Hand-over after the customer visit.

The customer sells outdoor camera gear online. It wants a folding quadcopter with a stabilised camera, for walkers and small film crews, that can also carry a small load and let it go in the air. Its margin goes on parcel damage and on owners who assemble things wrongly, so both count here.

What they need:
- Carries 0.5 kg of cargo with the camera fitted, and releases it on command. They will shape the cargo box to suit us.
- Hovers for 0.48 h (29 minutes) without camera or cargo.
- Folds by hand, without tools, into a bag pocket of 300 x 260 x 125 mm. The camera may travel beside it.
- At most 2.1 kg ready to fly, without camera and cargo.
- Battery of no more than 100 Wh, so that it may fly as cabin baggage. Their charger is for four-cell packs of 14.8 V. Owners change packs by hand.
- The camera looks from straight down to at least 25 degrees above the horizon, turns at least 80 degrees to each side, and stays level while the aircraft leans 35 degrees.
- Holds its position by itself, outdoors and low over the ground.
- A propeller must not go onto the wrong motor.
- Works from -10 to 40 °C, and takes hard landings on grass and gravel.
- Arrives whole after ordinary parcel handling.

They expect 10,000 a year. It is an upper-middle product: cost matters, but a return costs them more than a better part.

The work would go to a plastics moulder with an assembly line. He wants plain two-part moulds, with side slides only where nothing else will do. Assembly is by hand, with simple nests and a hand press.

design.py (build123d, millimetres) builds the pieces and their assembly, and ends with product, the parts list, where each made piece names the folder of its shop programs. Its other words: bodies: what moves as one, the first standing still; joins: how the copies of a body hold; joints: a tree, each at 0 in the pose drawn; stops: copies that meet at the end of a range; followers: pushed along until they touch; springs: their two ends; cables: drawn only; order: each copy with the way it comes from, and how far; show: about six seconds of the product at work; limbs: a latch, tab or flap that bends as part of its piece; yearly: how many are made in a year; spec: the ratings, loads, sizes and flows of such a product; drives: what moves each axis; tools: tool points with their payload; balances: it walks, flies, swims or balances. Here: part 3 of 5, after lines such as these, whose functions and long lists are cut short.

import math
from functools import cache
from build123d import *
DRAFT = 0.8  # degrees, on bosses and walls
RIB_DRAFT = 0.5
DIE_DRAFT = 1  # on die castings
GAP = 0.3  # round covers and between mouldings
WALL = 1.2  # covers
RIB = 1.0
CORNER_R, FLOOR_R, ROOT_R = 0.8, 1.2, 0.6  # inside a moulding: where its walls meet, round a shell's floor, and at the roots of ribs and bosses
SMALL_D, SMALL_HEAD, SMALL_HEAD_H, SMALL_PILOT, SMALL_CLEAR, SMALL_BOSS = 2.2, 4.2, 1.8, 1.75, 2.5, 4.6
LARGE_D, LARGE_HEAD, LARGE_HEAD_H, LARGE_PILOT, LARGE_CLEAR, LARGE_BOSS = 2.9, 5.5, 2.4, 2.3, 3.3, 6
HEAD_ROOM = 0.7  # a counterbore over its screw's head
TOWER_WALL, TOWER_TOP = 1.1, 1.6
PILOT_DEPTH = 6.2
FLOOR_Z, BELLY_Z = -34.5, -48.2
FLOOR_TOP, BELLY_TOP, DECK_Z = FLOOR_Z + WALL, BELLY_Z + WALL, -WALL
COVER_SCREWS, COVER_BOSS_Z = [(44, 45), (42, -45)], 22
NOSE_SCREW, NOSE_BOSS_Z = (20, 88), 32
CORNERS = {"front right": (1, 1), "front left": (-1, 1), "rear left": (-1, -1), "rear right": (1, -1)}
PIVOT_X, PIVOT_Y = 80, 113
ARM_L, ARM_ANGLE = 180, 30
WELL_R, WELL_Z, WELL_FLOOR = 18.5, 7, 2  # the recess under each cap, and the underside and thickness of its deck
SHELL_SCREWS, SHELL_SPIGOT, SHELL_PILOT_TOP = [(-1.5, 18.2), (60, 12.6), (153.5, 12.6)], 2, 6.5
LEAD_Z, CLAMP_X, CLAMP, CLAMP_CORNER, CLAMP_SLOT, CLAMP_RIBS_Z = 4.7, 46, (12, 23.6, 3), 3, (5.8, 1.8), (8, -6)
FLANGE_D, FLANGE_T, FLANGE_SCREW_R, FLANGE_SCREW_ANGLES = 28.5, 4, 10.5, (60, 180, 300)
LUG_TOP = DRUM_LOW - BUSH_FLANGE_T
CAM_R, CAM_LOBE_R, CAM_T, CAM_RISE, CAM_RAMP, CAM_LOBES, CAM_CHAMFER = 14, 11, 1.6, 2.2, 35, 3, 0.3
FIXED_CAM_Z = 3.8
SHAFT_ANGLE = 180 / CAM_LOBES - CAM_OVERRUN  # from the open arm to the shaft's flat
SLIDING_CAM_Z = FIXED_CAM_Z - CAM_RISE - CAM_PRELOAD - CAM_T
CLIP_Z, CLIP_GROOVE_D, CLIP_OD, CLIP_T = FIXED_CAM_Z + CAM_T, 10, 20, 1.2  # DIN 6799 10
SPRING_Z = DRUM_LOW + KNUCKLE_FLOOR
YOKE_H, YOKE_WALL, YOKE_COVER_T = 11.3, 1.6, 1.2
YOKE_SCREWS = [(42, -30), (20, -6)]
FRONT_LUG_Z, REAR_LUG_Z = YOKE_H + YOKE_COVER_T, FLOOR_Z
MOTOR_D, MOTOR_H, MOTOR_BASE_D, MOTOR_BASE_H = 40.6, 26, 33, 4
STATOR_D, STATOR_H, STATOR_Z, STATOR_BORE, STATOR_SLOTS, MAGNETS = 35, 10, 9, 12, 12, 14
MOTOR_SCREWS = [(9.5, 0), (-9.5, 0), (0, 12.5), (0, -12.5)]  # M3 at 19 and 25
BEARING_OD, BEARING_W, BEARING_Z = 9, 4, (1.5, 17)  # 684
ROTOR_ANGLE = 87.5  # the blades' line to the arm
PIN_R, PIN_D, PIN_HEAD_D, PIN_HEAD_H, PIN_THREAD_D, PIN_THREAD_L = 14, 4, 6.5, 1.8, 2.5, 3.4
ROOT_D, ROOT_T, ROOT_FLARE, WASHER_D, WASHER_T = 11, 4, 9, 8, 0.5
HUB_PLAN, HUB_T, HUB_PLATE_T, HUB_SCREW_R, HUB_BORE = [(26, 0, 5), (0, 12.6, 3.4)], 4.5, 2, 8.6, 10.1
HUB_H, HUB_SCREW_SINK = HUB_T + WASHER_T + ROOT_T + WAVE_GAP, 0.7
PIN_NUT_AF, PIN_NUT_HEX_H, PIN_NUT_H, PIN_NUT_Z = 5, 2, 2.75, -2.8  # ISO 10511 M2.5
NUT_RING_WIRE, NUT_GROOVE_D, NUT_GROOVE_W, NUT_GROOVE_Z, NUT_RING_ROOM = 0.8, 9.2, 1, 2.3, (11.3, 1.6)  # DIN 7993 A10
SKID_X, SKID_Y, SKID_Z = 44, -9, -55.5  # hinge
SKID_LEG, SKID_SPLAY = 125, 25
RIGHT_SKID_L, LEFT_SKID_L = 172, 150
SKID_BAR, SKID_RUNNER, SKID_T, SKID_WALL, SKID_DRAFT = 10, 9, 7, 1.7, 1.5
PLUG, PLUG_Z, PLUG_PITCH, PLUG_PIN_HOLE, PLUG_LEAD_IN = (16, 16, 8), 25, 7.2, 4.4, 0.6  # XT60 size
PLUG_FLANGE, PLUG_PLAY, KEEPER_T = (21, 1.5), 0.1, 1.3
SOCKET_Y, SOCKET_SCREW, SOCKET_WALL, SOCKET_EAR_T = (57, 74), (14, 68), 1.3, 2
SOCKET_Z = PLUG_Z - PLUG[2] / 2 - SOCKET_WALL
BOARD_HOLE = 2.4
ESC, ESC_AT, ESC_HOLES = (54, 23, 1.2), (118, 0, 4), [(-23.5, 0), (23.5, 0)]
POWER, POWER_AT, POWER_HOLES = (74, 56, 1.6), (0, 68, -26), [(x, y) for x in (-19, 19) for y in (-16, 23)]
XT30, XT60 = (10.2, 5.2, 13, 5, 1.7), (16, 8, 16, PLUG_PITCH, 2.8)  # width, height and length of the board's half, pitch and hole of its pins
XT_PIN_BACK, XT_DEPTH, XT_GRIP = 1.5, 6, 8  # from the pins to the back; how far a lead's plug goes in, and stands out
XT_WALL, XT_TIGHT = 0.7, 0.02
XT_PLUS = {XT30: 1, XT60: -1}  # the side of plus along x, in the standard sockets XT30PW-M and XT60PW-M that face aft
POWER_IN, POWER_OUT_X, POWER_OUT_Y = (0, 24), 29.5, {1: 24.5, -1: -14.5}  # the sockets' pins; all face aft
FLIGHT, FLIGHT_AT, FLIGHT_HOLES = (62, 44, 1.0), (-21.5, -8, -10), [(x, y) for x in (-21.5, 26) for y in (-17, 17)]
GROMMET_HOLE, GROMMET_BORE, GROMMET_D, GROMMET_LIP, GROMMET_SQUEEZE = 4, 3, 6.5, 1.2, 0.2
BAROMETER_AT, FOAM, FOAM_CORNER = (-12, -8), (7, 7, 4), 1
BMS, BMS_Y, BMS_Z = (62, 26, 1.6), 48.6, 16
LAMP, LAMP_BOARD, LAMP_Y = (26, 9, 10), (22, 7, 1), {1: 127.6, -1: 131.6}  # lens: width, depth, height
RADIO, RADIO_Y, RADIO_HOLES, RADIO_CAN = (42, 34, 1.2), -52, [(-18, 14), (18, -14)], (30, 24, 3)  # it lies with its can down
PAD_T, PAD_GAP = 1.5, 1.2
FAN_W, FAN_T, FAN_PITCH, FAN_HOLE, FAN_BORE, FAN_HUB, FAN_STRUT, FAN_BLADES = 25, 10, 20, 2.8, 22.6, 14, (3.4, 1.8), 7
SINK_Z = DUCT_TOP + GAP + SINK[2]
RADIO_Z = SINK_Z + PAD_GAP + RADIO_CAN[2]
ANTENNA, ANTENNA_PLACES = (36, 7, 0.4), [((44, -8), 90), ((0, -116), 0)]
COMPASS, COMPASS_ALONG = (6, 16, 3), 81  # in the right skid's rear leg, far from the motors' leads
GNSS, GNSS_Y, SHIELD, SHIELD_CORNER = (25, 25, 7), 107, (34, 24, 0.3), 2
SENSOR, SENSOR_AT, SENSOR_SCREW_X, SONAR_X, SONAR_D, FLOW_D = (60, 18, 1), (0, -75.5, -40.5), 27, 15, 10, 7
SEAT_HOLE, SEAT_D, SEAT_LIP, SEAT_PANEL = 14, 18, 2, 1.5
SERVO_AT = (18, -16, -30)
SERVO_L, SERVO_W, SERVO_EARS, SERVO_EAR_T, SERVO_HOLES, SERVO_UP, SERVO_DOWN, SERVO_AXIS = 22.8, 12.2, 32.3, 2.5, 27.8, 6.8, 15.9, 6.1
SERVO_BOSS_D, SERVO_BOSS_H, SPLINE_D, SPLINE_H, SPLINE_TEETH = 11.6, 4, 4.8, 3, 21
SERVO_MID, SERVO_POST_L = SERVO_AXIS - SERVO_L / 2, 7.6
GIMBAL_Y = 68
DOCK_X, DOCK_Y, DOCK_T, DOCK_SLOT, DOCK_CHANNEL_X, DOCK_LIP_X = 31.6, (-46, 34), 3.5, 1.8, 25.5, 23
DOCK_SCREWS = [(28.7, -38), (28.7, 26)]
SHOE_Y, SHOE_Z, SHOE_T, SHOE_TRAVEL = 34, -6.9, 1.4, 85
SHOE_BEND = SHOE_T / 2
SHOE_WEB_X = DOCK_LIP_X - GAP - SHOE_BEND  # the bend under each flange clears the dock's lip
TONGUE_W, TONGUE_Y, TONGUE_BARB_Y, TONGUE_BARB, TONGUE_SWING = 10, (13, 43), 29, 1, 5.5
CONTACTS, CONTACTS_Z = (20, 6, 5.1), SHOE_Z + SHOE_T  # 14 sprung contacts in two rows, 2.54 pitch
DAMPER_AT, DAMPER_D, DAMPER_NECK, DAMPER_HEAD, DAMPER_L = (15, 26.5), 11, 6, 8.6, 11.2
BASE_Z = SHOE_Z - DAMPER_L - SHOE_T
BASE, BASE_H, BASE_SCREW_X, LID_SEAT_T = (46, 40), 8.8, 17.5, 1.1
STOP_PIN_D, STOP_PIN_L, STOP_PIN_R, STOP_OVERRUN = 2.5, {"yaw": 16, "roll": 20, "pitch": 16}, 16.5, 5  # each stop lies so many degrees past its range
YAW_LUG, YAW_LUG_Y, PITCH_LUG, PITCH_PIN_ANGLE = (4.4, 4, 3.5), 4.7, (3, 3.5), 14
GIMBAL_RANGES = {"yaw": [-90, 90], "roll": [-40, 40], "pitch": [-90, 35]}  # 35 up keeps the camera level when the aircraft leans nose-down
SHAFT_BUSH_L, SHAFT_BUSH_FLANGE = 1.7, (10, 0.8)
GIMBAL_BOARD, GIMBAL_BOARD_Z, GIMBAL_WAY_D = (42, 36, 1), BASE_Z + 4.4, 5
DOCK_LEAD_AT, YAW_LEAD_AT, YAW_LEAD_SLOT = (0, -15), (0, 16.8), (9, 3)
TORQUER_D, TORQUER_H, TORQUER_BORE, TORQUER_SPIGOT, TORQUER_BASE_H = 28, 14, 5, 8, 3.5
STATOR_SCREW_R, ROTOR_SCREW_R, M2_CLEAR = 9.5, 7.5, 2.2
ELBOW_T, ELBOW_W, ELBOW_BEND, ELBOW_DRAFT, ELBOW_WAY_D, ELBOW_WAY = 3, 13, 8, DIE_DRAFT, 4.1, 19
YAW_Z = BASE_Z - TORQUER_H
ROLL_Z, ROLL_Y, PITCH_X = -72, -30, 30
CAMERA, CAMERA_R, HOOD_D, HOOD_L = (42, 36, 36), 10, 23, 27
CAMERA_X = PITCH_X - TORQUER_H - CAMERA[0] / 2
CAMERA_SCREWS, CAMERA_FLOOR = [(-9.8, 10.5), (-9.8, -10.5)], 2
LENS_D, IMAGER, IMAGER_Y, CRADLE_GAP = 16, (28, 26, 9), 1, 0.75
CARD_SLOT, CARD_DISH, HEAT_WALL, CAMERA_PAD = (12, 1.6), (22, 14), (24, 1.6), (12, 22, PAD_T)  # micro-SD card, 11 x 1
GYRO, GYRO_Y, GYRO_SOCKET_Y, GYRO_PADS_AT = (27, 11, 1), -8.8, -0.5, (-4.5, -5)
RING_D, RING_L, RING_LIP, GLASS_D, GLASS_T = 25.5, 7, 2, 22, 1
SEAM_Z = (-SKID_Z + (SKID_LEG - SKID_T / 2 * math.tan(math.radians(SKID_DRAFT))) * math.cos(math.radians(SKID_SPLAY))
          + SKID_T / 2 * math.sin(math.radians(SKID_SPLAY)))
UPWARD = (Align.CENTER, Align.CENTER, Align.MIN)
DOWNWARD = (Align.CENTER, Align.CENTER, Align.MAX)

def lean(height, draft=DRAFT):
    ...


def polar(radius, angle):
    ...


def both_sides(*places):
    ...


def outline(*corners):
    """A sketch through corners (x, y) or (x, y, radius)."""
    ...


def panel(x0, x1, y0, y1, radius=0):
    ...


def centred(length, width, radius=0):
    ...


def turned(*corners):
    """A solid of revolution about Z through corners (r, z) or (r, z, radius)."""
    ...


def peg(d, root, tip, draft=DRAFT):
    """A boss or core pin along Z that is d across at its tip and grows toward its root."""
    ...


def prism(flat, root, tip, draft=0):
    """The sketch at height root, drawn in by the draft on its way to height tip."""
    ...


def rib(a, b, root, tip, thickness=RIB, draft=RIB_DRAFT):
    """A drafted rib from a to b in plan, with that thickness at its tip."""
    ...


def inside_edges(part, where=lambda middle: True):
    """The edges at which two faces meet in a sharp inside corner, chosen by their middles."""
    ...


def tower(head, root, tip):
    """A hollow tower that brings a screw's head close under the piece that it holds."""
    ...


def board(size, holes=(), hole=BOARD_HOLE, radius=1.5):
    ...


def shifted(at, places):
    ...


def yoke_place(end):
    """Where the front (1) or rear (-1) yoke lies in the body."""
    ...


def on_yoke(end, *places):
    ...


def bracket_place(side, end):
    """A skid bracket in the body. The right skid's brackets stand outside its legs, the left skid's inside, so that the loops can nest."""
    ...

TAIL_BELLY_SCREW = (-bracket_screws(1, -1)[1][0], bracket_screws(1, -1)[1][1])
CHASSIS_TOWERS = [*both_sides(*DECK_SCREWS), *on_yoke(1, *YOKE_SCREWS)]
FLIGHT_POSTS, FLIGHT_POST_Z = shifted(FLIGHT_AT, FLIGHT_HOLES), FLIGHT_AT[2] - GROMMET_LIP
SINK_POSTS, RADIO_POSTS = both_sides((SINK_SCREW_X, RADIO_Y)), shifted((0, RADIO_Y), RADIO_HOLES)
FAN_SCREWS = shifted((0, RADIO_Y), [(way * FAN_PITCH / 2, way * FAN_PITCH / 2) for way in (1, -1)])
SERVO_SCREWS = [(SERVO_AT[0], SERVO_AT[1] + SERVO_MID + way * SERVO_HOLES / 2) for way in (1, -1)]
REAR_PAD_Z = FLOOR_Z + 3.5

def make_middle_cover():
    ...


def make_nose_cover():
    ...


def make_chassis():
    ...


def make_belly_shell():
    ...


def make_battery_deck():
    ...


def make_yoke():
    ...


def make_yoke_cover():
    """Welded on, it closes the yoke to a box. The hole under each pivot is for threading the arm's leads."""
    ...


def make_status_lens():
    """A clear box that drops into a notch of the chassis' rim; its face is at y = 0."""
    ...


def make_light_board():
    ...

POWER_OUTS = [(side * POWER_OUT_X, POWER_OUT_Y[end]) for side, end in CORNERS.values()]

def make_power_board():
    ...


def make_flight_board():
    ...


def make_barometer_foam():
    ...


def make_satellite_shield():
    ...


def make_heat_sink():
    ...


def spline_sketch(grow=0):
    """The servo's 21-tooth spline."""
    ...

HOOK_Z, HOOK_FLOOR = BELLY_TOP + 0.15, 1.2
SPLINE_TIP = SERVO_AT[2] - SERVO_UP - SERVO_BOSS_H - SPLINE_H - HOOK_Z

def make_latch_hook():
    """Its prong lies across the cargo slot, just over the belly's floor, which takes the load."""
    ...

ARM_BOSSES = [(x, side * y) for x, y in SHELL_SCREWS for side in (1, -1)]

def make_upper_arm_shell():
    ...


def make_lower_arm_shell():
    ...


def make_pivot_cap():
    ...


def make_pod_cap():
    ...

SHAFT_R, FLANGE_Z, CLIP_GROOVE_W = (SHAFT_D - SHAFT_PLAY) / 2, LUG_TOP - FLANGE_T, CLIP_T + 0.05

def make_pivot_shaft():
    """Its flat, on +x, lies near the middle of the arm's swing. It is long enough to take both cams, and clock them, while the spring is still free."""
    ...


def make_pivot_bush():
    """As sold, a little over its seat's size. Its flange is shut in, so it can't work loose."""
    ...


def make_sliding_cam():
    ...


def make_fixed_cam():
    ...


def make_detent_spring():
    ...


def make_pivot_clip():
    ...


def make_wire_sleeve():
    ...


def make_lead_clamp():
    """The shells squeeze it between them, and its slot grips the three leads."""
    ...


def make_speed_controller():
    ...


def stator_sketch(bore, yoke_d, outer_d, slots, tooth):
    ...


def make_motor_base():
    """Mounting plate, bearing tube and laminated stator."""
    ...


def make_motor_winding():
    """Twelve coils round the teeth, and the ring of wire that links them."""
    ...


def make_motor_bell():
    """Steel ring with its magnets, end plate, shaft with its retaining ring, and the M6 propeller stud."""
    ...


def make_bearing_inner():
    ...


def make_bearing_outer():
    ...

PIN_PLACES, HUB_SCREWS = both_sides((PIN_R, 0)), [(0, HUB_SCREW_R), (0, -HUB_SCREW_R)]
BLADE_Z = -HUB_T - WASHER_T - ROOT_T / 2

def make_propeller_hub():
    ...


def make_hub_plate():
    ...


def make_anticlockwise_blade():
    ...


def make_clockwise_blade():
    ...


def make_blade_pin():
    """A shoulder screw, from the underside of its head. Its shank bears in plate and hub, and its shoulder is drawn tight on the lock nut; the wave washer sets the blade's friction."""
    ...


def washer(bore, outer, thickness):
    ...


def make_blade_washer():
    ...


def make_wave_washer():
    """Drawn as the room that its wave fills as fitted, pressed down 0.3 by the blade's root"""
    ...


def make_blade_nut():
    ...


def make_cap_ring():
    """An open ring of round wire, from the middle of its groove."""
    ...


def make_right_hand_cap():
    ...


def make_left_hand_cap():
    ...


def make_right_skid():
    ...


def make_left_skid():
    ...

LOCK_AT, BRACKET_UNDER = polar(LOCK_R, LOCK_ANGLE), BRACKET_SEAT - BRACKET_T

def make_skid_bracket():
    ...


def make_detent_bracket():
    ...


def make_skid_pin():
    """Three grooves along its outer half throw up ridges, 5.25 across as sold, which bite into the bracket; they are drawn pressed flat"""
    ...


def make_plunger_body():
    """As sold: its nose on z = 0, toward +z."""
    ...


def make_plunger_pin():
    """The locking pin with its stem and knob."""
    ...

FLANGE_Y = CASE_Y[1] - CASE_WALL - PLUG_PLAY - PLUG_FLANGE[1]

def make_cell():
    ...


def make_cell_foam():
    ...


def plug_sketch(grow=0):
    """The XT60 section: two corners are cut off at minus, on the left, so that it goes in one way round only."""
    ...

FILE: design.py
def make_battery_plug():
    """From the board's face, along +y."""
    with BuildPart() as plug:
        with BuildSketch(Plane.XZ):
            add(plug_sketch())
        extrude(amount=-PLUG[1])
        chamfer(plug.edges().group_by(Axis.Y)[-1], PLUG_LEAD_IN)
        with BuildSketch(Plane.XZ.offset(BMS_Y - FLANGE_Y)):
            Rectangle(PLUG_FLANGE[0], PLUG[2])
        extrude(amount=-PLUG_FLANGE[1])
        with BuildSketch(Plane.XZ.offset(-PLUG[1])):
            with Locations(*both_sides((PLUG_PITCH / 2, 0))):
                Circle(1.75)
        extrude(amount=9, mode=Mode.SUBTRACT)
        with BuildSketch(Plane.XZ):  # its solder pins
            with Locations(*both_sides((PLUG_PITCH / 2, 0))):
                Circle(PLUG_PIN_HOLE / 2 - 0.1)
        extrude(amount=BMS[2] + 1)
    return plug.part


def make_battery_socket():
    """In the body's plan, from the height of its pins."""
    mouth, back, floor, low = *SOCKET_Y, BMS_Y + PLUG[1] + 0.5, SOCKET_Z - PLUG_Z
    with BuildPart() as socket:
        with BuildSketch(Plane.XZ.offset(-mouth)):
            add(plug_sketch(SOCKET_WALL))
        extrude(amount=mouth - back)
        with BuildSketch(Plane.XY.offset(low)):
            with Locations((0, SOCKET_SCREW[1])):
                SlotCenterToCenter(2 * SOCKET_SCREW[0], 6)
            with Locations(*both_sides(SOCKET_SCREW)):
                Circle(SMALL_CLEAR / 2, mode=Mode.SUBTRACT)
        extrude(amount=SOCKET_EAR_T)
        with BuildSketch(Plane.XZ.offset(-mouth)):
            add(plug_sketch(0.15))
            with Locations(*both_sides((PLUG_PITCH / 2, 0))):
                Circle(1.75, mode=Mode.SUBTRACT)
        extrude(amount=mouth - floor, mode=Mode.SUBTRACT)
        chamfer(socket.faces().filter_by(Plane.XZ).group_by(Axis.Y)[0].sort_by(SortBy.AREA)[-1].inner_wires()[0].edges(), PLUG_LEAD_IN)
    return socket.part


def xt_sketch(size, inset=0):
    """Two corners are cut off at minus, so that it goes in one way round only."""
    w, h, cut = size[0] / 2 - inset, size[1] / 2 - inset, 0.3 * size[1] - 0.6 * inset
    return outline(*[(XT_PLUS[size] * x, y) for x, y in ((w, h), (cut - w, h), (-w, h - cut), (-w, cut - h), (cut - w, -h), (w, -h))])


def board_socket(size):
    """As sold: it lies on the board, from its pins, with its mouth toward -y."""
    _, height, length, pitch, hole = size
    with BuildPart() as socket:
        with BuildSketch(Plane((0, XT_PIN_BACK, height / 2), x_dir=(1, 0, 0), z_dir=(0, -1, 0))):
            add(xt_sketch(size))
        extrude(amount=length)
        with BuildSketch(Plane((0, XT_PIN_BACK - length, height / 2), x_dir=(1, 0, 0), z_dir=(0, -1, 0))):
            add(xt_sketch(size, XT_WALL))
        extrude(amount=-XT_DEPTH, mode=Mode.SUBTRACT)
        with Locations(*both_sides((pitch / 2, 0))):
            Cylinder(hole / 2 - 0.1, POWER[2] + 1, align=DOWNWARD)
    return socket.part


def lead_plug(size):
    """From the socket's mouth; its nose is drawn as tight as its split contacts are on the socket's pins"""
    with BuildPart() as plug:
        for inset, length in ((0, XT_GRIP), (XT_WALL - XT_TIGHT, -XT_DEPTH)):
            with BuildSketch(Plane.XZ):
                add(xt_sketch(size, inset))
            extrude(amount=length)
    return plug.part


def make_arm_socket():
    return board_socket(XT30)


def make_arm_plug():
    return lead_plug(XT30)


def make_supply_socket():
    return board_socket(XT60)


def make_supply_plug():
    return lead_plug(XT60)


# ---------------------------------------------------------------- gimbal, from the yaw axis at the belly's underside

DAMPERS = both_sides(DAMPER_AT, (DAMPER_AT[0], -DAMPER_AT[1]))
BASE_SCREWS = both_sides((BASE_SCREW_X, 0))
LID_Z, GIMBAL_BOARD_TOP = BASE_Z + BASE_H, GIMBAL_BOARD_Z + GIMBAL_BOARD[2]
TORQUER_ANGLES = (60, 180, 300)


def torquer_screws(radius):
    return [polar(radius, angle) for angle in TORQUER_ANGLES]


def socket_plan(grow):
    return panel(-CONTACTS[0] / 2 - grow, CONTACTS[0] / 2 + grow, -SHOE_Y - CONTACTS[1] - grow, -SHOE_Y)


def dock_pockets():
    """The shoe's slots, with their lead-in, and the socket's pocket."""
    right = [(DOCK_CHANNEL_X, -SHOE_Y), (DOCK_CHANNEL_X, DOCK_Y[1] - 3), (DOCK_CHANNEL_X + 1, DOCK_Y[1] + 1)]
    with BuildPart() as pockets:
        add(prism(outline(*right, *[(-x, y) for x, y in reversed(right)]), 0, -DOCK_SLOT))
        add(prism(socket_plan(0.15), 0, CONTACTS_Z, RIB_DRAFT))
    return pockets.part


def make_gimbal_dock():
    """A U whose lips and the belly above them make the shoe's slots."""
    with BuildPart() as dock:
        add(prism(panel(-DOCK_X, DOCK_X, *DOCK_Y, 3), 0, -DOCK_T, DRAFT))
        add(prism(socket_plan(WALL + 0.15), -DOCK_T, CONTACTS_Z - WALL))
        add(prism(panel(-DOCK_LIP_X, DOCK_LIP_X, -SHOE_Y, DOCK_Y[1] + 1), 0, -DOCK_T), mode=Mode.SUBTRACT)
        add(dock_pockets(), mode=Mode.SUBTRACT)
        add(prism(panel(-CONTACTS[0] / 2, CONTACTS[0] / 2, -SHOE_Y - 1, -SHOE_Y), 0, CONTACTS_Z), mode=Mode.SUBTRACT)
        with Locations(*both_sides(*DOCK_SCREWS)):
            Hole(SMALL_CLEAR / 2)
    return dock.part


def make_gimbal_shoe():
    """A hat section with a spring tongue, whose barb rises into the belly."""
    top, web, rim, floor, outer = -0.2, SHOE_WEB_X, DOCK_CHANNEL_X - GAP, SHOE_Z + SHOE_T, SHOE_BEND + SHOE_T
    right = [(web - 0.1, SHOE_Z, outer), (web, top - SHOE_T, SHOE_BEND), (rim, top - SHOE_T), (rim, top), (web - SHOE_T, top, outer), (web - SHOE_T - 0.1, floor, SHOE_BEND)]
    with BuildPart() as shoe:
        with BuildSketch(Plane.XZ):
            add(outline(*right, *[(-x, *rest) for x, *rest in reversed(right)]))
        extrude(amount=SHOE_Y, both=True)
        with BuildSketch(Plane.XY.offset(SHOE_Z)):
            add(panel(-TONGUE_W / 2 - 1.2, TONGUE_W / 2 + 1.2, TONGUE_Y[0], SHOE_Y))
            with Locations(*DAMPERS):
                Circle(DAMPER_NECK / 2)
            with Locations(DOCK_LEAD_AT):
                Circle(GIMBAL_WAY_D / 2 + 1)
        extrude(amount=SHOE_T, mode=Mode.SUBTRACT)
        add(prism(outline((-TONGUE_W / 2, TONGUE_Y[0]), (TONGUE_W / 2, TONGUE_Y[0]), (TONGUE_W / 2, TONGUE_Y[1], 3), (-TONGUE_W / 2, TONGUE_Y[1], 3)), SHOE_Z, floor))
        with BuildPart() as barb:
            add(prism(panel(-TONGUE_W / 2 + 1, TONGUE_W / 2 - 1, TONGUE_BARB_Y - 2.8, TONGUE_BARB_Y), floor, TONGUE_BARB, RIB_DRAFT))
            chamfer(barb.edges().filter_by(Axis.X).group_by(Axis.Z)[-1].sort_by(Axis.Y)[0], 1.6)
        fillet(inside_edges(shoe.part, lambda at: at.Y > TONGUE_Y[0] + 1), ROOT_R)
        for side in (1, -1):  # the plug's back rests against these
            add(prism(panel(side * 2, side * 8, CONTACTS[1] - SHOE_Y, CONTACTS[1] + WALL - SHOE_Y), floor, floor + 1))
    return shoe.part


def contact_block(way):
    """Half of the 14-way connector, with its mating face on y = 0."""
    with BuildPart() as block:
        add(prism(panel(-CONTACTS[0] / 2, CONTACTS[0] / 2, 0, way * CONTACTS[1]), 0, CONTACTS[2]))
        with BuildSketch(Plane.XZ):
            with Locations((0, CONTACTS[2] / 2)), GridLocations(2.54, 2.54, 7, 2):
                Circle(0.5)
        extrude(amount=-way * 0.2, mode=Mode.SUBTRACT)
    return block.part


def make_dock_socket():
    return contact_block(-1)


def make_gimbal_plug():
    return contact_block(1)


def make_gimbal_damper():
    """A hollow silicone ball with a neck and a head at each end, from its middle."""
    half, neck = DAMPER_L / 2, DAMPER_NECK / 2
    upper = [(DAMPER_D / 2, 2.5, 2), (DAMPER_HEAD / 2, half), (neck, half), (neck, half + SHOE_T), (DAMPER_HEAD / 2, half + SHOE_T), (neck, half + SHOE_T + 1.5),
             (neck - 1.2, half + SHOE_T + 1.5), (neck - 1.2, half - 1), (DAMPER_D / 2 - 1.3, 2)]
    lower = [(r, -z, *rest) for r, z, *rest in upper]
    return turned(*upper, *reversed(lower))


def base_plan(inset=0):
    return centred(BASE[0] - 2 * inset, BASE[1] - 2 * inset, 3 - inset)

def make_gimbal_base():
    floor = BASE_Z + SHOE_T
    with BuildPart() as base:
        with BuildSketch(Plane.XY.offset(BASE_Z)):
            with Locations(*both_sides((DAMPER_AT[0], 0))):
                SlotCenterToCenter(2 * DAMPER_AT[1], DAMPER_D, rotation=90)
        extrude(amount=SHOE_T)
        add(prism(base_plan(), BASE_Z, LID_Z, RIB_DRAFT))
        add(prism(base_plan(WALL), LID_Z, floor, RIB_DRAFT), mode=Mode.SUBTRACT)
        add(peg(2 * STATOR_SCREW_R + 5, floor, BASE_Z + 2, 0))
        with Locations(*BASE_SCREWS):
            add(peg(SMALL_BOSS, floor, GIMBAL_BOARD_Z, 0))
        with Locations(*both_sides((STOP_PIN_R + 0.3, YAW_LUG_Y))):  # the yaw arm's pin meets these, before the leads wind up
            add(prism(centred(*YAW_LUG[:2]), BASE_Z, BASE_Z - YAW_LUG[2], DRAFT))
        fillet(inside_edges(base.part, lambda at: math.hypot(at.X, at.Y) > TORQUER_D / 2 and abs(at.Z - floor) < 0.01 or at.Z < BASE_Z + 0.01), ROOT_R)
        with BuildSketch(Plane.XY.offset(BASE_Z)):
            for places, d in ((DAMPERS, DAMPER_NECK), (BASE_SCREWS, SMALL_PILOT), (torquer_screws(STATOR_SCREW_R), M2_CLEAR), ([(0, 0)], TORQUER_SPIGOT)):
                with Locations(*places):
                    Circle(d / 2)
            with Locations(YAW_LEAD_AT):  # the yaw motor's plug passes through
                RectangleRounded(*YAW_LEAD_SLOT, 0.5)
        extrude(amount=BASE_H, mode=Mode.SUBTRACT)
    return base.part


def lid_bores():
    seat = GIMBAL_BOARD_TOP + LID_SEAT_T
    with BuildPart() as bores:
        with Locations(*BASE_SCREWS):
            add(peg(SMALL_HEAD + HEAD_ROOM, LID_Z + WALL, seat, 0))
    return bores.part


def make_gimbal_lid():
    with BuildPart() as lid:
        add(prism(base_plan(lean(BASE_H, RIB_DRAFT)), LID_Z, LID_Z + WALL))
        with Locations(*BASE_SCREWS):
            add(tower(SMALL_HEAD, LID_Z, GIMBAL_BOARD_TOP))
        add(lid_bores(), mode=Mode.SUBTRACT)
        with Locations(*BASE_SCREWS):
            Hole(SMALL_CLEAR / 2)
        with Locations(DOCK_LEAD_AT):
            Hole(GIMBAL_WAY_D / 2 + 0.5)
    return lid.part


def make_gimbal_board():
    with BuildPart() as bare:
        add(board(GIMBAL_BOARD, BASE_SCREWS))
        Hole(GIMBAL_WAY_D / 2)
    return bare.part


def make_gimbal_stator():
    """Hanging from its mounting face: base, bearing tube and wound stator."""
    tube, ring_z = TORQUER_BORE / 2 + 1.1, -TORQUER_BASE_H - 1.5
    with BuildPart() as stator:
        add(turned((tube + 1.2, 0), (TORQUER_D / 2, 0), (TORQUER_D / 2, -TORQUER_BASE_H), (tube + 3, -TORQUER_BASE_H), (tube + 3, TORQUER_BASE_H - TORQUER_H),
                   (tube, TORQUER_BASE_H - TORQUER_H), (tube, -1.2), (tube + 1.2, -1.2)))
        add(prism(stator_sketch(2 * tube + 5, 2 * tube + 8, TORQUER_D - 5.4, STATOR_SLOTS, 2.6), ring_z, ring_z - 4))
        with Locations(*torquer_screws(STATOR_SCREW_R)):
            Cylinder(1, TORQUER_BASE_H, align=DOWNWARD, mode=Mode.SUBTRACT)  # M2
    return stator.part


def make_gimbal_rotor():
    """Bell with ring magnet, hollow shaft and pilot."""
    bore, r, plate, rim = TORQUER_BORE / 2, TORQUER_D / 2, TORQUER_BASE_H - TORQUER_H, -TORQUER_BASE_H - 0.4
    with BuildPart() as rotor:
        add(turned((bore, -0.4), (bore + 2, -0.4), (bore + 2, -1.15), (bore + 1.07, -1.15), (bore + 1.07, plate - 0.05), (r - 2.4, plate - 0.05), (r - 2.4, rim - 1), (r - 0.8, rim - 1),
                   (r - 0.8, rim), (r, rim), (r, 0.6 - TORQUER_H), (r - 0.6, -TORQUER_H), (TORQUER_SPIGOT / 2 - 0.05, -TORQUER_H),
                   (TORQUER_SPIGOT / 2 - 0.05, -TORQUER_H - 1.2), (bore, -TORQUER_H - 1.2)))
        with Locations(*[(x, y, -TORQUER_H) for x, y in torquer_screws(ROTOR_SCREW_R)]):
            Cylinder(1, TORQUER_BASE_H, align=UPWARD, mode=Mode.SUBTRACT)  # M2
    return rotor.part


YAW_ARM = (TORQUER_H - ROLL_Y, YAW_Z - ROLL_Z)  # from the first motor's axis to the second's seat, and from the first's face to the second's axis
ROLL_ARM = (PITCH_X, -ROLL_Y)
ELBOW_PAD_R, ELBOW_SEAT_R, ELBOW_STEP, ELBOW_STOCK = ROTOR_SCREW_R + 3, STATOR_SCREW_R + 3, TORQUER_D / 2 + 1, 0.3
PITCH_PIN = polar(STOP_PIN_R, -PITCH_PIN_ANGLE)
ROLL_SHOULDER = polar(STOP_PIN_R, GIMBAL_RANGES["roll"][1] + STOP_OVERRUN)[0] - STOP_PIN_D / 2


def elbow_holes(reach, drop):
    """Place, direction and diameter of each hole of a gimbal arm."""
    first = [((x, y, 0), (0, 0, -1), d) for (x, y), d in [((0, 0), TORQUER_SPIGOT)] + [(place, M2_CLEAR) for place in torquer_screws(ROTOR_SCREW_R)]]
    second = [((reach, y, x - drop), (1, 0, 0), d) for (x, y), d in
              [((0, 0), TORQUER_SPIGOT), ((ELBOW_WAY, 0), ELBOW_WAY_D)] + [(place, M2_CLEAR) for place in torquer_screws(STATOR_SCREW_R)]]
    pins = [((STOP_PIN_R, 0, 0), (0, 0, -1), STOP_PIN_D)]
    if (reach, drop) == ROLL_ARM:
        pins.append(((reach, PITCH_PIN[1], PITCH_PIN[0] - drop), (1, 0, 0), STOP_PIN_D))
    return first + pins + second


def elbow_side(reach, drop, cast):
    """A gimbal arm seen from the side: as cast, or with both faces of the second motor's seat milled."""
    low, step = -drop - ELBOW_SEAT_R, ELBOW_STEP - drop
    outer = lambda z: reach + ELBOW_T + ELBOW_STOCK + math.copysign(lean(z - step, ELBOW_DRAFT), step - z)
    inner = lambda z: reach - ELBOW_STOCK - lean(z - low, ELBOW_DRAFT)
    seat = [(outer(low), low), (inner(low), low)] if cast else [
        (outer(step), step), (reach + ELBOW_T, step), (reach + ELBOW_T, low), (reach, low), (reach, step), (inner(step), step)]
    return [(-ELBOW_PAD_R - 1, 0), (outer(0), 0, ELBOW_BEND), *seat, (inner(-ELBOW_T), -ELBOW_T, ELBOW_BEND - ELBOW_T), (-ELBOW_PAD_R - 1, -ELBOW_T)]


def elbow_casting(reach, drop, cast=True):
    with BuildPart() as kept:
        with BuildSketch():
            Circle(ELBOW_PAD_R)
        extrude(amount=-ELBOW_T)
        with BuildSketch(Plane.YZ):
            half = ELBOW_W / 2
            add(outline((half, 0), (half + lean(drop, ELBOW_DRAFT), -drop), (-half - lean(drop, ELBOW_DRAFT), -drop), (-half, 0)))
            with Locations((0, -drop)):
                Circle(ELBOW_SEAT_R)
                if (reach, drop) == YAW_ARM:  # the roll arm's pin meets these shoulders
                    side = [(ROLL_SHOULDER, ELBOW_SEAT_R), (ROLL_SHOULDER + lean(ELBOW_SEAT_R, ELBOW_DRAFT), 0), (ROLL_SHOULDER, -ELBOW_SEAT_R)]
                    add(outline(*side, *[(-y, z) for y, z in reversed(side)]))
        extrude(amount=reach + 2 * ELBOW_T)
    with BuildPart() as arm:
        with BuildSketch(Plane.XZ):
            add(outline(*elbow_side(reach, drop, cast)))
        extrude(amount=TORQUER_D, both=True)
        add(kept.part, mode=Mode.INTERSECT)
    return arm.part


def elbow(reach, drop):
    with BuildPart() as arm:
        add(elbow_casting(reach, drop, cast=False))
        for at, way, d in elbow_holes(reach, drop):
            with Locations(Plane(at, z_dir=way)):
                Cylinder(d / 2, 3 * ELBOW_T, mode=Mode.SUBTRACT)
    return arm.part


def make_yaw_arm():
    return elbow(*YAW_ARM)


def make_roll_arm():
    return elbow(*ROLL_ARM)


# The camera's shells lie on their seam, z = 0, with the lens toward +y and the camera's top or bottom toward +x
CAMERA_BOSSES, CAMERA_HALF = [(z, y) for y, z in CAMERA_SCREWS], CAMERA[0] / 2
CRADLE_Y, CARD_Y = (IMAGER_Y - CRADLE_GAP, IMAGER_Y + IMAGER[2] + CRADLE_GAP), IMAGER_Y + IMAGER[2] / 2


def camera_body(wall=0, floor=0):
    """Half of the camera with its lens hood, less a wall."""
    with BuildPart() as body:
        add(prism(centred(CAMERA[2] - 2 * wall, CAMERA[1] - 2 * wall, CAMERA_R - wall), 0, CAMERA_HALF - floor, DIE_DRAFT))
        fillet(body.edges().group_by(Axis.Z)[-1], 2.5 - wall)
        with BuildSketch(Plane.XZ):
            Circle(HOOD_D / 2 - wall)
            Rectangle(HOOD_D, HOOD_D, align=(Align.CENTER, Align.MIN), mode=Mode.INTERSECT)
        extrude(amount=-HOOD_L)
    return body.part


def camera_shell(floor, ribs, draft, cradle_y):
    with BuildPart() as cradle:  # it locates the imager's edges
        for y in cradle_y:
            for x in (-9, 9):
                add(rib((x - 2.5, y), (x + 2.5, y), CAMERA_HALF - 0.6, IMAGER[0] / 2 - 3, ribs, draft))
        for x, _ in both_sides((IMAGER[1] / 2 + CRADLE_GAP, 0)):
            add(rib((x, IMAGER_Y), (x, IMAGER_Y + IMAGER[2]), CAMERA_HALF - 0.6, IMAGER[0] / 2 - 3, ribs, draft))
    with BuildPart() as shell:
        add(camera_body())
        add(camera_body(WALL, floor), mode=Mode.SUBTRACT)
        add(cradle.part)
    return shell.part


def pitch_lugs():
    """On the right shell; the roll arm's pin, which lies behind the pitch axis, meets them at the ends of the pitch."""
    beside = math.degrees(2 * math.asin((PITCH_LUG[0] + STOP_PIN_D) / 4 / STOP_PIN_R))
    return [polar(STOP_PIN_R, 270 + PITCH_PIN_ANGLE - end - way * (STOP_OVERRUN + beside)) for end, way in zip(GIMBAL_RANGES["pitch"], (-1, 1))]


def make_right_camera_shell():
    with BuildPart() as shell:
        add(camera_shell(CAMERA_FLOOR, RIB, RIB_DRAFT, CRADLE_Y))
        for x in (-10, 10):
            add(rib(*[(x, y) for y in CRADLE_Y], CAMERA_HALF - 0.6, IMAGER[0] / 2))
        with Locations(*CAMERA_BOSSES):
            add(peg(SMALL_BOSS, CAMERA_HALF - 1, GYRO[2]))
            Cylinder(SMALL_PILOT / 2, PILOT_DEPTH + 2.5, align=UPWARD, mode=Mode.SUBTRACT)
        with Locations(*pitch_lugs()):
            add(peg(PITCH_LUG[0], CAMERA_HALF - 1.5, CAMERA_HALF + PITCH_LUG[1]))
        with BuildSketch(Plane.XY.offset(CAMERA_HALF)):
            Circle(TORQUER_SPIGOT / 2 + 0.05)
            with Locations(*camera_motor_screws()):
                Circle(M2_CLEAR / 2)
        extrude(amount=-CAMERA_FLOOR, mode=Mode.SUBTRACT)
    return shell.part


def camera_motor_screws():
    return [polar(ROTOR_SCREW_R, angle + 90) for angle in TORQUER_ANGLES]


def card_dish(wall=0):
    """The finger's room round the card's slot; with a wall, all that holds it."""
    floor = IMAGER[0] / 2 + GAP + WALL - wall
    return prism(centred(CARD_DISH[0] + 2 * wall, CARD_DISH[1] + 2 * wall, 4 + wall), CAMERA_HALF - wall / 2, floor, 4 * DIE_DRAFT).moved(Pos(0, CARD_Y))


def camera_bores():
    with BuildPart() as bores:
        with Locations(*CAMERA_BOSSES):
            add(peg(SMALL_HEAD + HEAD_ROOM, CAMERA_HALF + 1, TOWER_TOP, DIE_DRAFT))
        add(card_dish())
    return bores.part


def make_left_camera_shell():
    """Die cast: it is the camera's heat sink."""
    wall_y = IMAGER_Y - PAD_GAP - HEAT_WALL[1] / 2 - lean(CAMERA_PAD[0] / 2, DIE_DRAFT)
    with BuildPart() as inside:
        with Locations(*CAMERA_BOSSES):
            add(peg(SMALL_HEAD + HEAD_ROOM + 2 * WALL, CAMERA_HALF, 0, DIE_DRAFT))
        for x, y in CAMERA_BOSSES:  # a web ties each tower to its corner
            add(rib((x, y), (math.copysign(CAMERA[2] / 2, x), y - CAMERA_R / 2), CAMERA_HALF, WALL, 2 * WALL, DIE_DRAFT))
        add(card_dish(WALL))
        add(rib(*both_sides((HEAT_WALL[0] / 2, wall_y)), CAMERA_HALF, 0, HEAT_WALL[1], DIE_DRAFT))  # the module's back lies on this, by a soft pad
        add(camera_body(WALL / 2, WALL / 2), mode=Mode.INTERSECT)
    with BuildPart() as shell:
        add(camera_shell(WALL, WALL, DIE_DRAFT, CRADLE_Y[1:]))
        add(inside.part)
        add(camera_bores(), mode=Mode.SUBTRACT)
        with Locations(*CAMERA_BOSSES):
            Hole(SMALL_CLEAR / 2)
        with BuildSketch(Plane.XY.offset(CAMERA_HALF)):
            with Locations((0, CARD_Y)):
                RectangleRounded(*CARD_SLOT, 0.5)
        extrude(amount=IMAGER[0] / 2 - CAMERA_HALF, mode=Mode.SUBTRACT)
    return shell.part


def make_camera_pad():
    return board(CAMERA_PAD, radius=1)


GYRO_HOLES = shifted((0, -GYRO_Y), CAMERA_BOSSES)


def make_gyro_board():
    """The camera's screws clamp it between the shells' bosses."""
    return board(GYRO, GYRO_HOLES)


def make_camera_module():
    """Imager, processor and card reader on stacked boards, with the lens barrel toward +z."""
    with BuildPart() as module:
        add(board(IMAGER, radius=1))
        add(peg(LENS_D, 0, HOOD_L - GLASS_T - IMAGER_Y, 0))
    return module.part


def make_lead_bush():
    return washer(ELBOW_WAY_D - 0.9, ELBOW_WAY_D - 0.1, 5.4)


def make_shaft_bush():
    """From under its flange; it lines a gimbal arm's hole where the leads leave a hollow shaft."""
    bore, neck, (flange_d, flange_t) = TORQUER_BORE / 2, TORQUER_SPIGOT / 2 - 0.05, SHAFT_BUSH_FLANGE
    return turned((bore, -SHAFT_BUSH_L), (neck, -SHAFT_BUSH_L), (neck, 0), (flange_d / 2, 0), (flange_d / 2, flange_t), (bore, flange_t, 0.5))


def make_stop_pin(length):
    """A slotted spring pin, as fitted."""
    r, wall = STOP_PIN_D / 2, 0.5
    with BuildPart() as pin:
        add(turned((r - wall, 0), (r - wall / 2, 0), (r, wall), (r, length - wall), (r - wall / 2, length), (r - wall, length)))
        add(prism(panel(0, STOP_PIN_D, -0.15, 0.15), 0, length), mode=Mode.SUBTRACT)
    return pin.part


RING_BORE, RING_MOUTH = HOOD_D + 0.1, GLASS_D - 3


def make_lens_ring():
    """From the hood's end; it shuts the glass in."""
    r, bore, glass = RING_D / 2, RING_BORE / 2, GLASS_D / 2 + 0.1
    back = RING_LIP - RING_L
    return turned((bore, back), (r, back), (r, RING_LIP - 0.5), (r - 0.5, RING_LIP), (RING_MOUTH / 2, RING_LIP), (RING_MOUTH / 2, GLASS_T + 0.05), (glass, GLASS_T + 0.05), (glass, 0), (bore, 0))


def make_lens_glass():
    return peg(GLASS_D, 0, GLASS_T, 0)


# ---------------------------------------------------------------- bought units and screws

def make_servo_case():
    """As sold: its ears on z = 0 and its output toward +z."""
    with BuildPart() as case:
        with Locations((SERVO_MID, 0)):
            add(prism(centred(SERVO_L, SERVO_W, 0.6), -SERVO_DOWN, SERVO_UP))
            add(board((SERVO_EARS, SERVO_W, SERVO_EAR_T), both_sides((SERVO_HOLES / 2, 0)), radius=1))
        with Locations((0, 0, SERVO_UP)):
            Cylinder(SERVO_BOSS_D / 2, SERVO_BOSS_H, align=UPWARD)
            with Locations((-SERVO_BOSS_D / 2 - 0.8, 0)):
                Cylinder(2.8, SERVO_BOSS_H, align=UPWARD)
        with Locations((0, 0, SERVO_UP + SERVO_BOSS_H)):
            Hole(SPLINE_D / 2 + 0.05, 2)
    return case.part


def make_servo_output():
    collar = SERVO_UP + SERVO_BOSS_H
    with BuildPart() as output:
        add(peg(SPLINE_D, collar - 2, collar + 0.3, 0))
        add(prism(spline_sketch(), collar + 0.3, collar + SPLINE_H))
        with Locations((0, 0, collar + SPLINE_H)):
            Hole(1, SPLINE_H + 1.5)  # M2
    return output.part


def make_radio_module():
    with BuildPart() as module:
        add(board(RADIO, RADIO_HOLES))
        add(prism(centred(*RADIO_CAN[:2], 1), 0, -RADIO_CAN[2]))
    return module.part


def make_fan_frame():
    """As sold: its outlet and struts on z = 0."""
    with BuildPart() as frame:
        add(board((FAN_W, FAN_W, FAN_T), both_sides((FAN_PITCH / 2, FAN_PITCH / 2), (FAN_PITCH / 2, -FAN_PITCH / 2)), FAN_HOLE, 2.1))
        Hole(FAN_BORE / 2)
        with BuildSketch():
            Circle(FAN_HUB / 2)
            with PolarLocations(0, 3, -90):
                Rectangle(FAN_BORE / 2 + 0.5, FAN_STRUT[0], align=(Align.MIN, Align.CENTER))
        extrude(amount=FAN_STRUT[1])
        Cylinder(1.5, FAN_T / 2, align=UPWARD)  # the bearing's tube
    return frame.part


def make_fan_rotor():
    low, high = FAN_STRUT[1] + 0.4, FAN_T - 0.5
    with BuildPart() as rotor:
        with Locations((0, 0, (low + high) / 2)), PolarLocations(FAN_BORE / 3, FAN_BLADES):
            Box(FAN_BORE / 2, high - low + 1, 0.7, rotation=(48, 0, 0))
        add(peg(FAN_BORE - 0.8, low, high, 0), mode=Mode.INTERSECT)
        add(peg(FAN_HUB, low, high, 0))
        Cylinder(1.55, FAN_T / 2 + 0.05, align=UPWARD, mode=Mode.SUBTRACT)
    return rotor.part


def make_thermal_pad():
    return board((RADIO_CAN[0] - 2, RADIO_CAN[1] - 4, PAD_T), radius=1)


def make_antenna():
    return board(ANTENNA, radius=1)


def make_compass_module():
    return board(COMPASS, radius=1)


def make_satellite_module():
    with BuildPart() as module:
        add(board((*GNSS[:2], 3)))
        add(prism(centred(GNSS[0] - 2, GNSS[1] - 2, 2), 3, GNSS[2]))  # the ceramic patch
    return module.part


def make_ground_sensor():
    """Two ultrasonic transducers and a camera that look down from one board."""
    down = BELLY_Z - SENSOR_AT[2]
    with BuildPart() as module:
        add(board(SENSOR, both_sides((SENSOR_SCREW_X, 0))))
        with Locations(*both_sides((SONAR_X, 0))):
            add(peg(SONAR_D, 0, down - SEAT_LIP + 0.3, 0))
        add(prism(centred(9, 9, 1), 0, -3.5))
        add(peg(FLOW_D, 0, down, 0))
    return module.part


def grommet(hole, bore, outer, lip, panel_t):
    """From the underside of its panel."""
    return turned((bore / 2, -lip), (outer / 2, -lip, lip / 3), (outer / 2, 0), (hole / 2, 0), (hole / 2, panel_t), (outer / 2, panel_t), (outer / 2, panel_t + lip, lip / 3), (bore / 2, panel_t + lip))


def make_sonar_seat():
    return grommet(SEAT_HOLE, SONAR_D, SEAT_D, SEAT_LIP, SEAT_PANEL)


def make_board_damper():
    return grommet(GROMMET_HOLE, GROMMET_BORE, GROMMET_D, GROMMET_LIP + GROMMET_SQUEEZE, FLIGHT[2])


def make_damper_spacer():
    """The screw clamps this tube, which sets the damper's squeeze."""
    return washer(BOARD_HOLE, GROMMET_BORE, FLIGHT[2] + 2 * GROMMET_LIP)


def screw(d, length, head, head_h, tip_d, tip_l, socket=0):
    """Head on z = 0, with a cross recess or a hexagon socket."""
    with BuildPart() as fastener:
        add(turned((0, -length), (tip_d / 2, -length), (d / 2, tip_l - length), (d / 2, 0), (head / 2, 0), (head / 2, head_h * (0.2 if socket else 0.55)), (head * 0.3, head_h), (0, head_h)))
        with BuildSketch(Plane.XY.offset(head_h)):
            if socket:
                RegularPolygon(socket / 2, 6, major_radius=False)
            else:
                Rectangle(head / 2, d / 4)
                Rectangle(d / 4, head / 2)
        extrude(amount=-0.6 * head_h, mode=Mode.SUBTRACT)
    return fastener.part


def make_small_screw(length):
    return screw(SMALL_D, length, SMALL_HEAD, SMALL_HEAD_H, 0.4, 0.8 * SMALL_D)


def make_large_screw(length):
    return screw(LARGE_D, length, LARGE_HEAD, LARGE_HEAD_H, 0.6, 0.8 * LARGE_D)


def make_m2_screw(length):
    return screw(2, length, 4, 1.6, 1.5, 0.25)


def make_flange_screw():
    return screw(2.5, 12, 5, 2.1, 1.9, 0.3)


def make_motor_screw():
    return screw(3, 5, 5.7, 1.65, 2.3, 0.35, socket=2)


# ---------------------------------------------------------------- where the pieces stand

BODY, FLIP = Pos(0, 0, SEAM_Z), Rot(180, 0, 0)
SPINS = [side * end for side, end in CORNERS.values()]  # 1: the rotor turns anticlockwise from above, and the arm folds clockwise
YOKES = [BODY * yoke_place(end) for end in (1, -1)]
ARMS = [BODY * Location((side * PIVOT_X, end * PIVOT_Y, yoke_place(end).position.Z - LUG_TOP), 90 - side * (90 - ARM_ANGLE) if end > 0 else side * (90 - ARM_ANGLE) - 90)
        for side, end in CORNERS.values()]
SHAFTS = [arm * Rot(0, 0, -spin * SHAFT_ANGLE) for arm, spin in zip(ARMS, SPINS)]
MOTORS = [arm * Pos(ARM_L, 0, WELL_Z) for arm in ARMS]
BELLS = [motor * Rot(0, 0, spin * ROTOR_ANGLE) for motor, spin in zip(MOTORS, SPINS)]
HUBS = [bell * Pos(0, 0, -MOTOR_H) for bell in BELLS]
BLADE_PINS = [hub * Rot(0, 0, angle) * Pos(PIN_R, 0) for hub in HUBS for angle in (0, 180)]
BLADE_SPINS = [spin for spin in SPINS for _ in PIN_PLACES]
SKIDS = [BODY * Location((side * SKID_X, SKID_Y, SKID_Z), 90 - 90 * side) * Rot(0, -SKID_SPLAY, 0) * Location(Plane.YZ) for side in (1, -1)]
BRACKETS = {end: [BODY * bracket_place(side, end) for side in (1, -1)] for end in (1, -1)}
PLUNGERS = [place * Pos(LOCK_AT[0], 0, LOCK_AT[1]) * Rot(90, 0, 0) for place in BRACKETS[1]]
COMPASS_AT = (SKID_BAR / 2 - RIGHT_SKID_L / 2, -COMPASS_ALONG, SKID_T / 2 - SKID_WALL - COMPASS[2])
ESCS, FAN, RADIO_AT = [arm * Pos(ESC_AT) * FLIP for arm in ARMS], BODY * Pos(0, RADIO_Y, FLOOR_Z) * FLIP, BODY * Pos(0, RADIO_Y, RADIO_Z)
POWER_TOP = POWER_AT[2] + POWER[2]
LAMPS = [BODY * Location((0, end * y), 90 - 90 * end) for end, y in LAMP_Y.items()]
LAMP_BOARD_AT = (0, 1.5 - LAMP[1], WALL - LAMP[2] + LAMP_BOARD[1] / 2)
FACING_FORWARD = Location(Plane((0, 0, 0), x_dir=(-1, 0, 0), z_dir=(0, 1, 0)))
SERVO = BODY * Location(SERVO_AT, 90) * FLIP
HOOK = BODY * Pos(*SERVO_AT[:2], HOOK_Z)
GIMBAL = BODY * Pos(0, GIMBAL_Y, BELLY_Z)


def second_seat(reach, drop):
    return Location(Plane((reach, 0, -drop), x_dir=(0, 0, 1), z_dir=(1, 0, 0)))


YAW_ELBOW = GIMBAL * Location((0, 0, YAW_Z), -90)
ROLL_ELBOW = YAW_ELBOW * second_seat(*YAW_ARM) * Location((0, 0, -TORQUER_H), -90)
CAMERA_AT = GIMBAL * Pos(CAMERA_X, 0, ROLL_Z)
RIGHT_SHELL, LEFT_SHELL, LENS = CAMERA_AT * Rot(0, 90, 0), CAMERA_AT * Rot(0, -90, 0), CAMERA_AT * Pos(0, HOOD_L) * FACING_FORWARD
GIMBAL_STATORS = [GIMBAL * Pos(0, 0, BASE_Z), YAW_ELBOW * second_seat(*YAW_ARM), ROLL_ELBOW * second_seat(*ROLL_ARM)]
GIMBAL_ROTORS = [YAW_ELBOW * Pos(0, 0, TORQUER_H), ROLL_ELBOW * Pos(0, 0, TORQUER_H), RIGHT_SHELL * Location((0, 0, CAMERA_HALF + TORQUER_H), 90)]


def on(frames, places, z):
    """Upright at these places of each frame: a screw driven from above."""
    return [frame * Pos(x, y, z) for frame in frames for x, y in places]


def plug_at(size, pins, out=0):
    """In the body: the mouth of a socket on the power board, or a point so far out from it."""
    return pins[0], POWER_AT[1] + pins[1] + XT_PIN_BACK - size[2] - out, POWER_TOP + size[1] / 2


def under(frames, places, z):
    """Upside down: a screw driven from below."""
    return [place * FLIP for place in on(frames, places, z)]


if __name__ == "__main__":
    short_screw, long_screw, bracket_screw, fan_screw, large_screw = *[make_small_screw(length) for length in (6.5, 9.5, 13, 16)], make_large_screw(13)
    m2x5, m2x6, m2x14, flange_screw, motor_screw = make_m2_screw(5), make_m2_screw(6), make_m2_screw(14), make_flange_screw(), make_motor_screw()
    yoke, yoke_cover, lens, light_board, antenna = make_yoke(), make_yoke_cover(), make_status_lens(), make_light_board(), make_antenna()
    board_damper, sonar_seat, cell, cell_foam = make_board_damper(), make_sonar_seat(), make_cell(), make_cell_foam()
    upper_shell, lower_shell, pivot_cap, pod_cap, controller = make_upper_arm_shell(), make_lower_arm_shell(), make_pivot_cap(), make_pod_cap(), make_speed_controller()
    shaft, bush, sliding_cam, fixed_cam, spring, clip = make_pivot_shaft(), make_pivot_bush(), make_sliding_cam(), make_fixed_cam(), make_detent_spring(), make_pivot_clip()
    motor_base, winding, bell, inner_ring, outer_ring = make_motor_base(), make_motor_winding(), make_motor_bell(), make_bearing_inner(), make_bearing_outer()
    hub, hub_plate, blade_pin, blade_washer, blade_nut = make_propeller_hub(), make_hub_plate(), make_blade_pin(), make_blade_washer(), make_blade_nut()
    anticlockwise_blade, clockwise_blade, right_cap, left_cap = make_anticlockwise_blade(), make_clockwise_blade(), make_right_hand_cap(), make_left_hand_cap()
    skid_bracket, detent_bracket, skid_pin, plunger, lock_pin = make_skid_bracket(), make_detent_bracket(), make_skid_pin(), make_plunger_body(), make_plunger_pin()
    damper, gimbal_stator, gimbal_rotor, lead_bush, wire_sleeve = make_gimbal_damper(), make_gimbal_stator(), make_gimbal_rotor(), make_lead_bush(), make_wire_sleeve()
    lead_clamp, spacer, shaft_bush, wave_washer, cap_ring = make_lead_clamp(), make_damper_spacer(), make_shaft_bush(), make_wave_washer(), make_cap_ring()
    arm_socket, arm_plug = make_arm_socket(), make_arm_plug()
    assembly = Compound(children=[
        BODY * make_chassis(),  # Chassis-1
        BODY * make_battery_deck(),  # Battery deck-1
        BODY * make_nose_cover(),  # Nose cover-1
        BODY * make_middle_cover(),  # Middle cover-1
        BODY * make_belly_shell(),  # Belly shell-1
        *[place * yoke for place in YOKES],  # Yoke
        *[place * Pos(0, 0, -YOKE_H) * yoke_cover for place in YOKES],  # Yoke cover
        *[place * short_screw for place in under([BODY], both_sides(*COVER_SCREWS), COVER_BOSS_Z - TOWER_TOP)],  # Cover screw
        *[place * short_screw for place in under([BODY], both_sides(NOSE_SCREW), NOSE_BOSS_Z - TOWER_TOP)],  # Nose screw
        *[place * large_screw for place in under([BODY], CHASSIS_TOWERS, DECK_Z - TOWER_TOP)],  # Deck screw
        *[place * large_screw for place in on([BODY], on_yoke(-1, *YOKE_SCREWS), REAR_PAD_Z)],  # Yoke screw
        BODY * Pos(*TAIL_BELLY_SCREW, BELLY_Z) * FLIP * long_screw,  # Belly screw-1
        *[place * lens for place in LAMPS],  # Status lens
        *[place * Pos(LAMP_BOARD_AT) * FACING_FORWARD * light_board for place in LAMPS],  # Light board
        BODY * Pos(POWER_AT) * make_power_board(),  # Power board-1
        *[place * short_screw for place in on([BODY * Pos(POWER_AT)], POWER_HOLES, POWER[2])],  # Power board screw
        BODY * Pos(POWER_AT) * Pos(*POWER_IN, POWER[2]) * make_supply_socket(),  # Supply socket-1
        BODY * Pos(plug_at(XT60, POWER_IN)) * make_supply_plug(),  # Supply plug-1
        *[place * arm_socket for place in on([BODY * Pos(POWER_AT)], POWER_OUTS, POWER[2])],  # Arm socket
        *[BODY * Pos(plug_at(XT30, pins)) * arm_plug for pins in POWER_OUTS],  # Arm plug
        BODY * Pos(FLIGHT_AT) * make_flight_board(),  # Flight board-1
        *[place * board_damper for place in on([BODY * Pos(FLIGHT_AT)], FLIGHT_HOLES, 0)],  # Board damper
        *[place * spacer for place in on([BODY], FLIGHT_POSTS, FLIGHT_POST_Z)],  # Damper spacer
        *[place * long_screw for place in on([BODY * Pos(FLIGHT_AT)], FLIGHT_HOLES, FLIGHT[2] + GROMMET_LIP)],  # Flight board screw
        BODY * Pos(FLIGHT_AT) * Pos(*BAROMETER_AT, FLIGHT[2]) * make_barometer_foam(),  # Barometer foam-1
        RADIO_AT * make_radio_module(),  # Radio module-1
        *[place * short_screw for place in on([RADIO_AT], RADIO_HOLES, RADIO[2])],  # Radio screw
        BODY * Pos(0, RADIO_Y, SINK_Z) * make_thermal_pad(),  # Thermal pad-1
        BODY * Pos(0, RADIO_Y, SINK_Z) * FLIP * make_heat_sink(),  # Heat sink-1
        *[place * short_screw for place in on([BODY], SINK_POSTS, SINK_Z)],  # Heat sink screw
        FAN * make_fan_frame(),  # Fan frame-1
        FAN * make_fan_rotor(),  # Fan rotor-1
        *[place * fan_screw for place in under([BODY], FAN_SCREWS, FLOOR_Z - FAN_T)],  # Fan screw
        *[BODY * Location((*place, FLOOR_TOP), angle) * antenna for place, angle in ANTENNA_PLACES],  # Antenna
        SKIDS[0] * Pos(COMPASS_AT) * make_compass_module(),  # Compass module-1
        BODY * Pos(0, GNSS_Y, FRONT_LUG_Z) * make_satellite_shield(),  # Satellite shield-1
        BODY * Pos(0, GNSS_Y, FRONT_LUG_Z + SHIELD[2]) * make_satellite_module(),  # Satellite module-1
        BODY * Pos(SENSOR_AT) * make_ground_sensor(),  # Ground sensor-1
        *[place * sonar_seat for place in on([BODY], both_sides((SONAR_X, SENSOR_AT[1])), BELLY_Z)],  # Sonar seat
        *[place * short_screw for place in on([BODY * Pos(SENSOR_AT)], both_sides((SENSOR_SCREW_X, 0)), SENSOR[2])],  # Sensor screw
        SERVO * make_servo_case(),  # Servo case-1

        SERVO * make_servo_output(),  # Servo output-1
        *[place * long_screw for place in on([BODY], SERVO_SCREWS, SERVO_AT[2])],  # Servo screw
        HOOK * make_latch_hook(),  # Latch hook-1
        HOOK * Pos(0, 0, SPLINE_TIP - HOOK_FLOOR) * FLIP * m2x5,  # Hook screw-1
        BODY * Pos(0, 0, PLUG_Z) * make_battery_socket(),  # Battery socket-1
        *[place * short_screw for place in on([BODY], both_sides(SOCKET_SCREW), SOCKET_Z + SOCKET_EAR_T)],  # Socket screw
        *[place * upper_shell for place in ARMS],  # Upper arm shell
        *[place * lower_shell for place in ARMS],  # Lower arm shell
        *[place * long_screw for place in under(ARMS, ARM_BOSSES, -SHELL_SPIGOT - TOWER_TOP)],  # Arm screw
        *[place * pivot_cap for place in ARMS],  # Pivot cap
        *[place * Pos(ARM_L, 0) * pod_cap for place in ARMS],  # Pod cap
        *[place * controller for place in ESCS],  # Speed controller
        *[place * short_screw for place in on(ESCS, ESC_HOLES, ESC[2])],  # Controller screw
        *[place * Location(Plane.YZ.offset(CLAMP_X - CLAMP[2] / 2)) * lead_clamp for place in ARMS],  # Lead clamp
        *[place * shaft for place in SHAFTS],  # Pivot shaft
        *[place * flange_screw for place in under(SHAFTS, [polar(FLANGE_SCREW_R, angle) for angle in FLANGE_SCREW_ANGLES], LUG_TOP - YOKE_H - YOKE_COVER_T)],  # Flange screw
        *[place * Pos(0, 0, z) * bush for place in ARMS for z in (LUG_TOP, WELL_Z)],  # Pivot bush
        *[place * Pos(0, 0, SPRING_Z) * spring for place in ARMS],  # Detent spring
        *[place * Pos(0, 0, SLIDING_CAM_Z + CAM_T) * sliding_cam for place in ARMS],  # Sliding cam
        *[place * Pos(0, 0, FIXED_CAM_Z) * FLIP * fixed_cam for place in SHAFTS],  # Fixed cam
        *[place * Pos(0, 0, CLIP_Z) * clip for place in SHAFTS],  # Pivot clip
        *[place * Pos(0, 0, FLANGE_Z) * wire_sleeve for place in SHAFTS],  # Wire sleeve
        *[place * motor_base for place in MOTORS],  # Motor base
        *[place * winding for place in MOTORS],  # Motor winding
        *[place * bell for place in BELLS],  # Motor bell
        *[place * Pos(0, 0, -z - BEARING_W) * outer_ring for place in MOTORS for z in BEARING_Z],  # Motor bearing outer ring
        *[place * Pos(0, 0, -z - BEARING_W) * inner_ring for place in MOTORS for z in BEARING_Z],  # Motor bearing inner ring
        *[place * motor_screw for place in on(MOTORS, MOTOR_SCREWS, WELL_FLOOR)],  # Motor screw
        *[place * hub for place in HUBS],  # Propeller hub
        *[place * Pos(0, 0, -HUB_H) * hub_plate for place in HUBS],  # Hub plate
        *[place * m2x14 for place in under(HUBS, HUB_SCREWS, HUB_SCREW_SINK - HUB_H - HUB_PLATE_T)],  # Hub screw
        *[place * Pos(0, 0, PIN_NUT_Z) * blade_nut for place in BLADE_PINS],  # Blade nut
        *[place * Pos(0, 0, -HUB_H - HUB_PLATE_T) * blade_pin for place in BLADE_PINS],  # Blade pin
        *[place * Pos(0, 0, -HUB_T - WASHER_T) * blade_washer for place in BLADE_PINS],  # Blade washer
        *[place * Pos(0, 0, -HUB_H) * wave_washer for place in BLADE_PINS],  # Wave washer
        *[place * Pos(0, 0, BLADE_Z) * anticlockwise_blade for place, spin in zip(BLADE_PINS, BLADE_SPINS) if spin > 0],  # Anticlockwise blade
        *[place * Pos(0, 0, BLADE_Z) * clockwise_blade for place, spin in zip(BLADE_PINS, BLADE_SPINS) if spin < 0],  # Clockwise blade
        *[place * Pos(0, 0, -HUB_H - HUB_PLATE_T) * left_cap for place, spin in zip(HUBS, SPINS) if spin > 0],  # Left-hand propeller cap
        *[place * Pos(0, 0, -HUB_H - HUB_PLATE_T) * right_cap for place, spin in zip(HUBS, SPINS) if spin < 0],  # Right-hand propeller cap
        *[place * Pos(0, 0, NUT_GROOVE_Z + NUT_GROOVE_W / 2 - HUB_H - HUB_PLATE_T) * cap_ring for place in HUBS],  # Cap ring
        SKIDS[0] * make_right_skid(),  # Right skid-1
        SKIDS[1] * make_left_skid(),  # Left skid-1
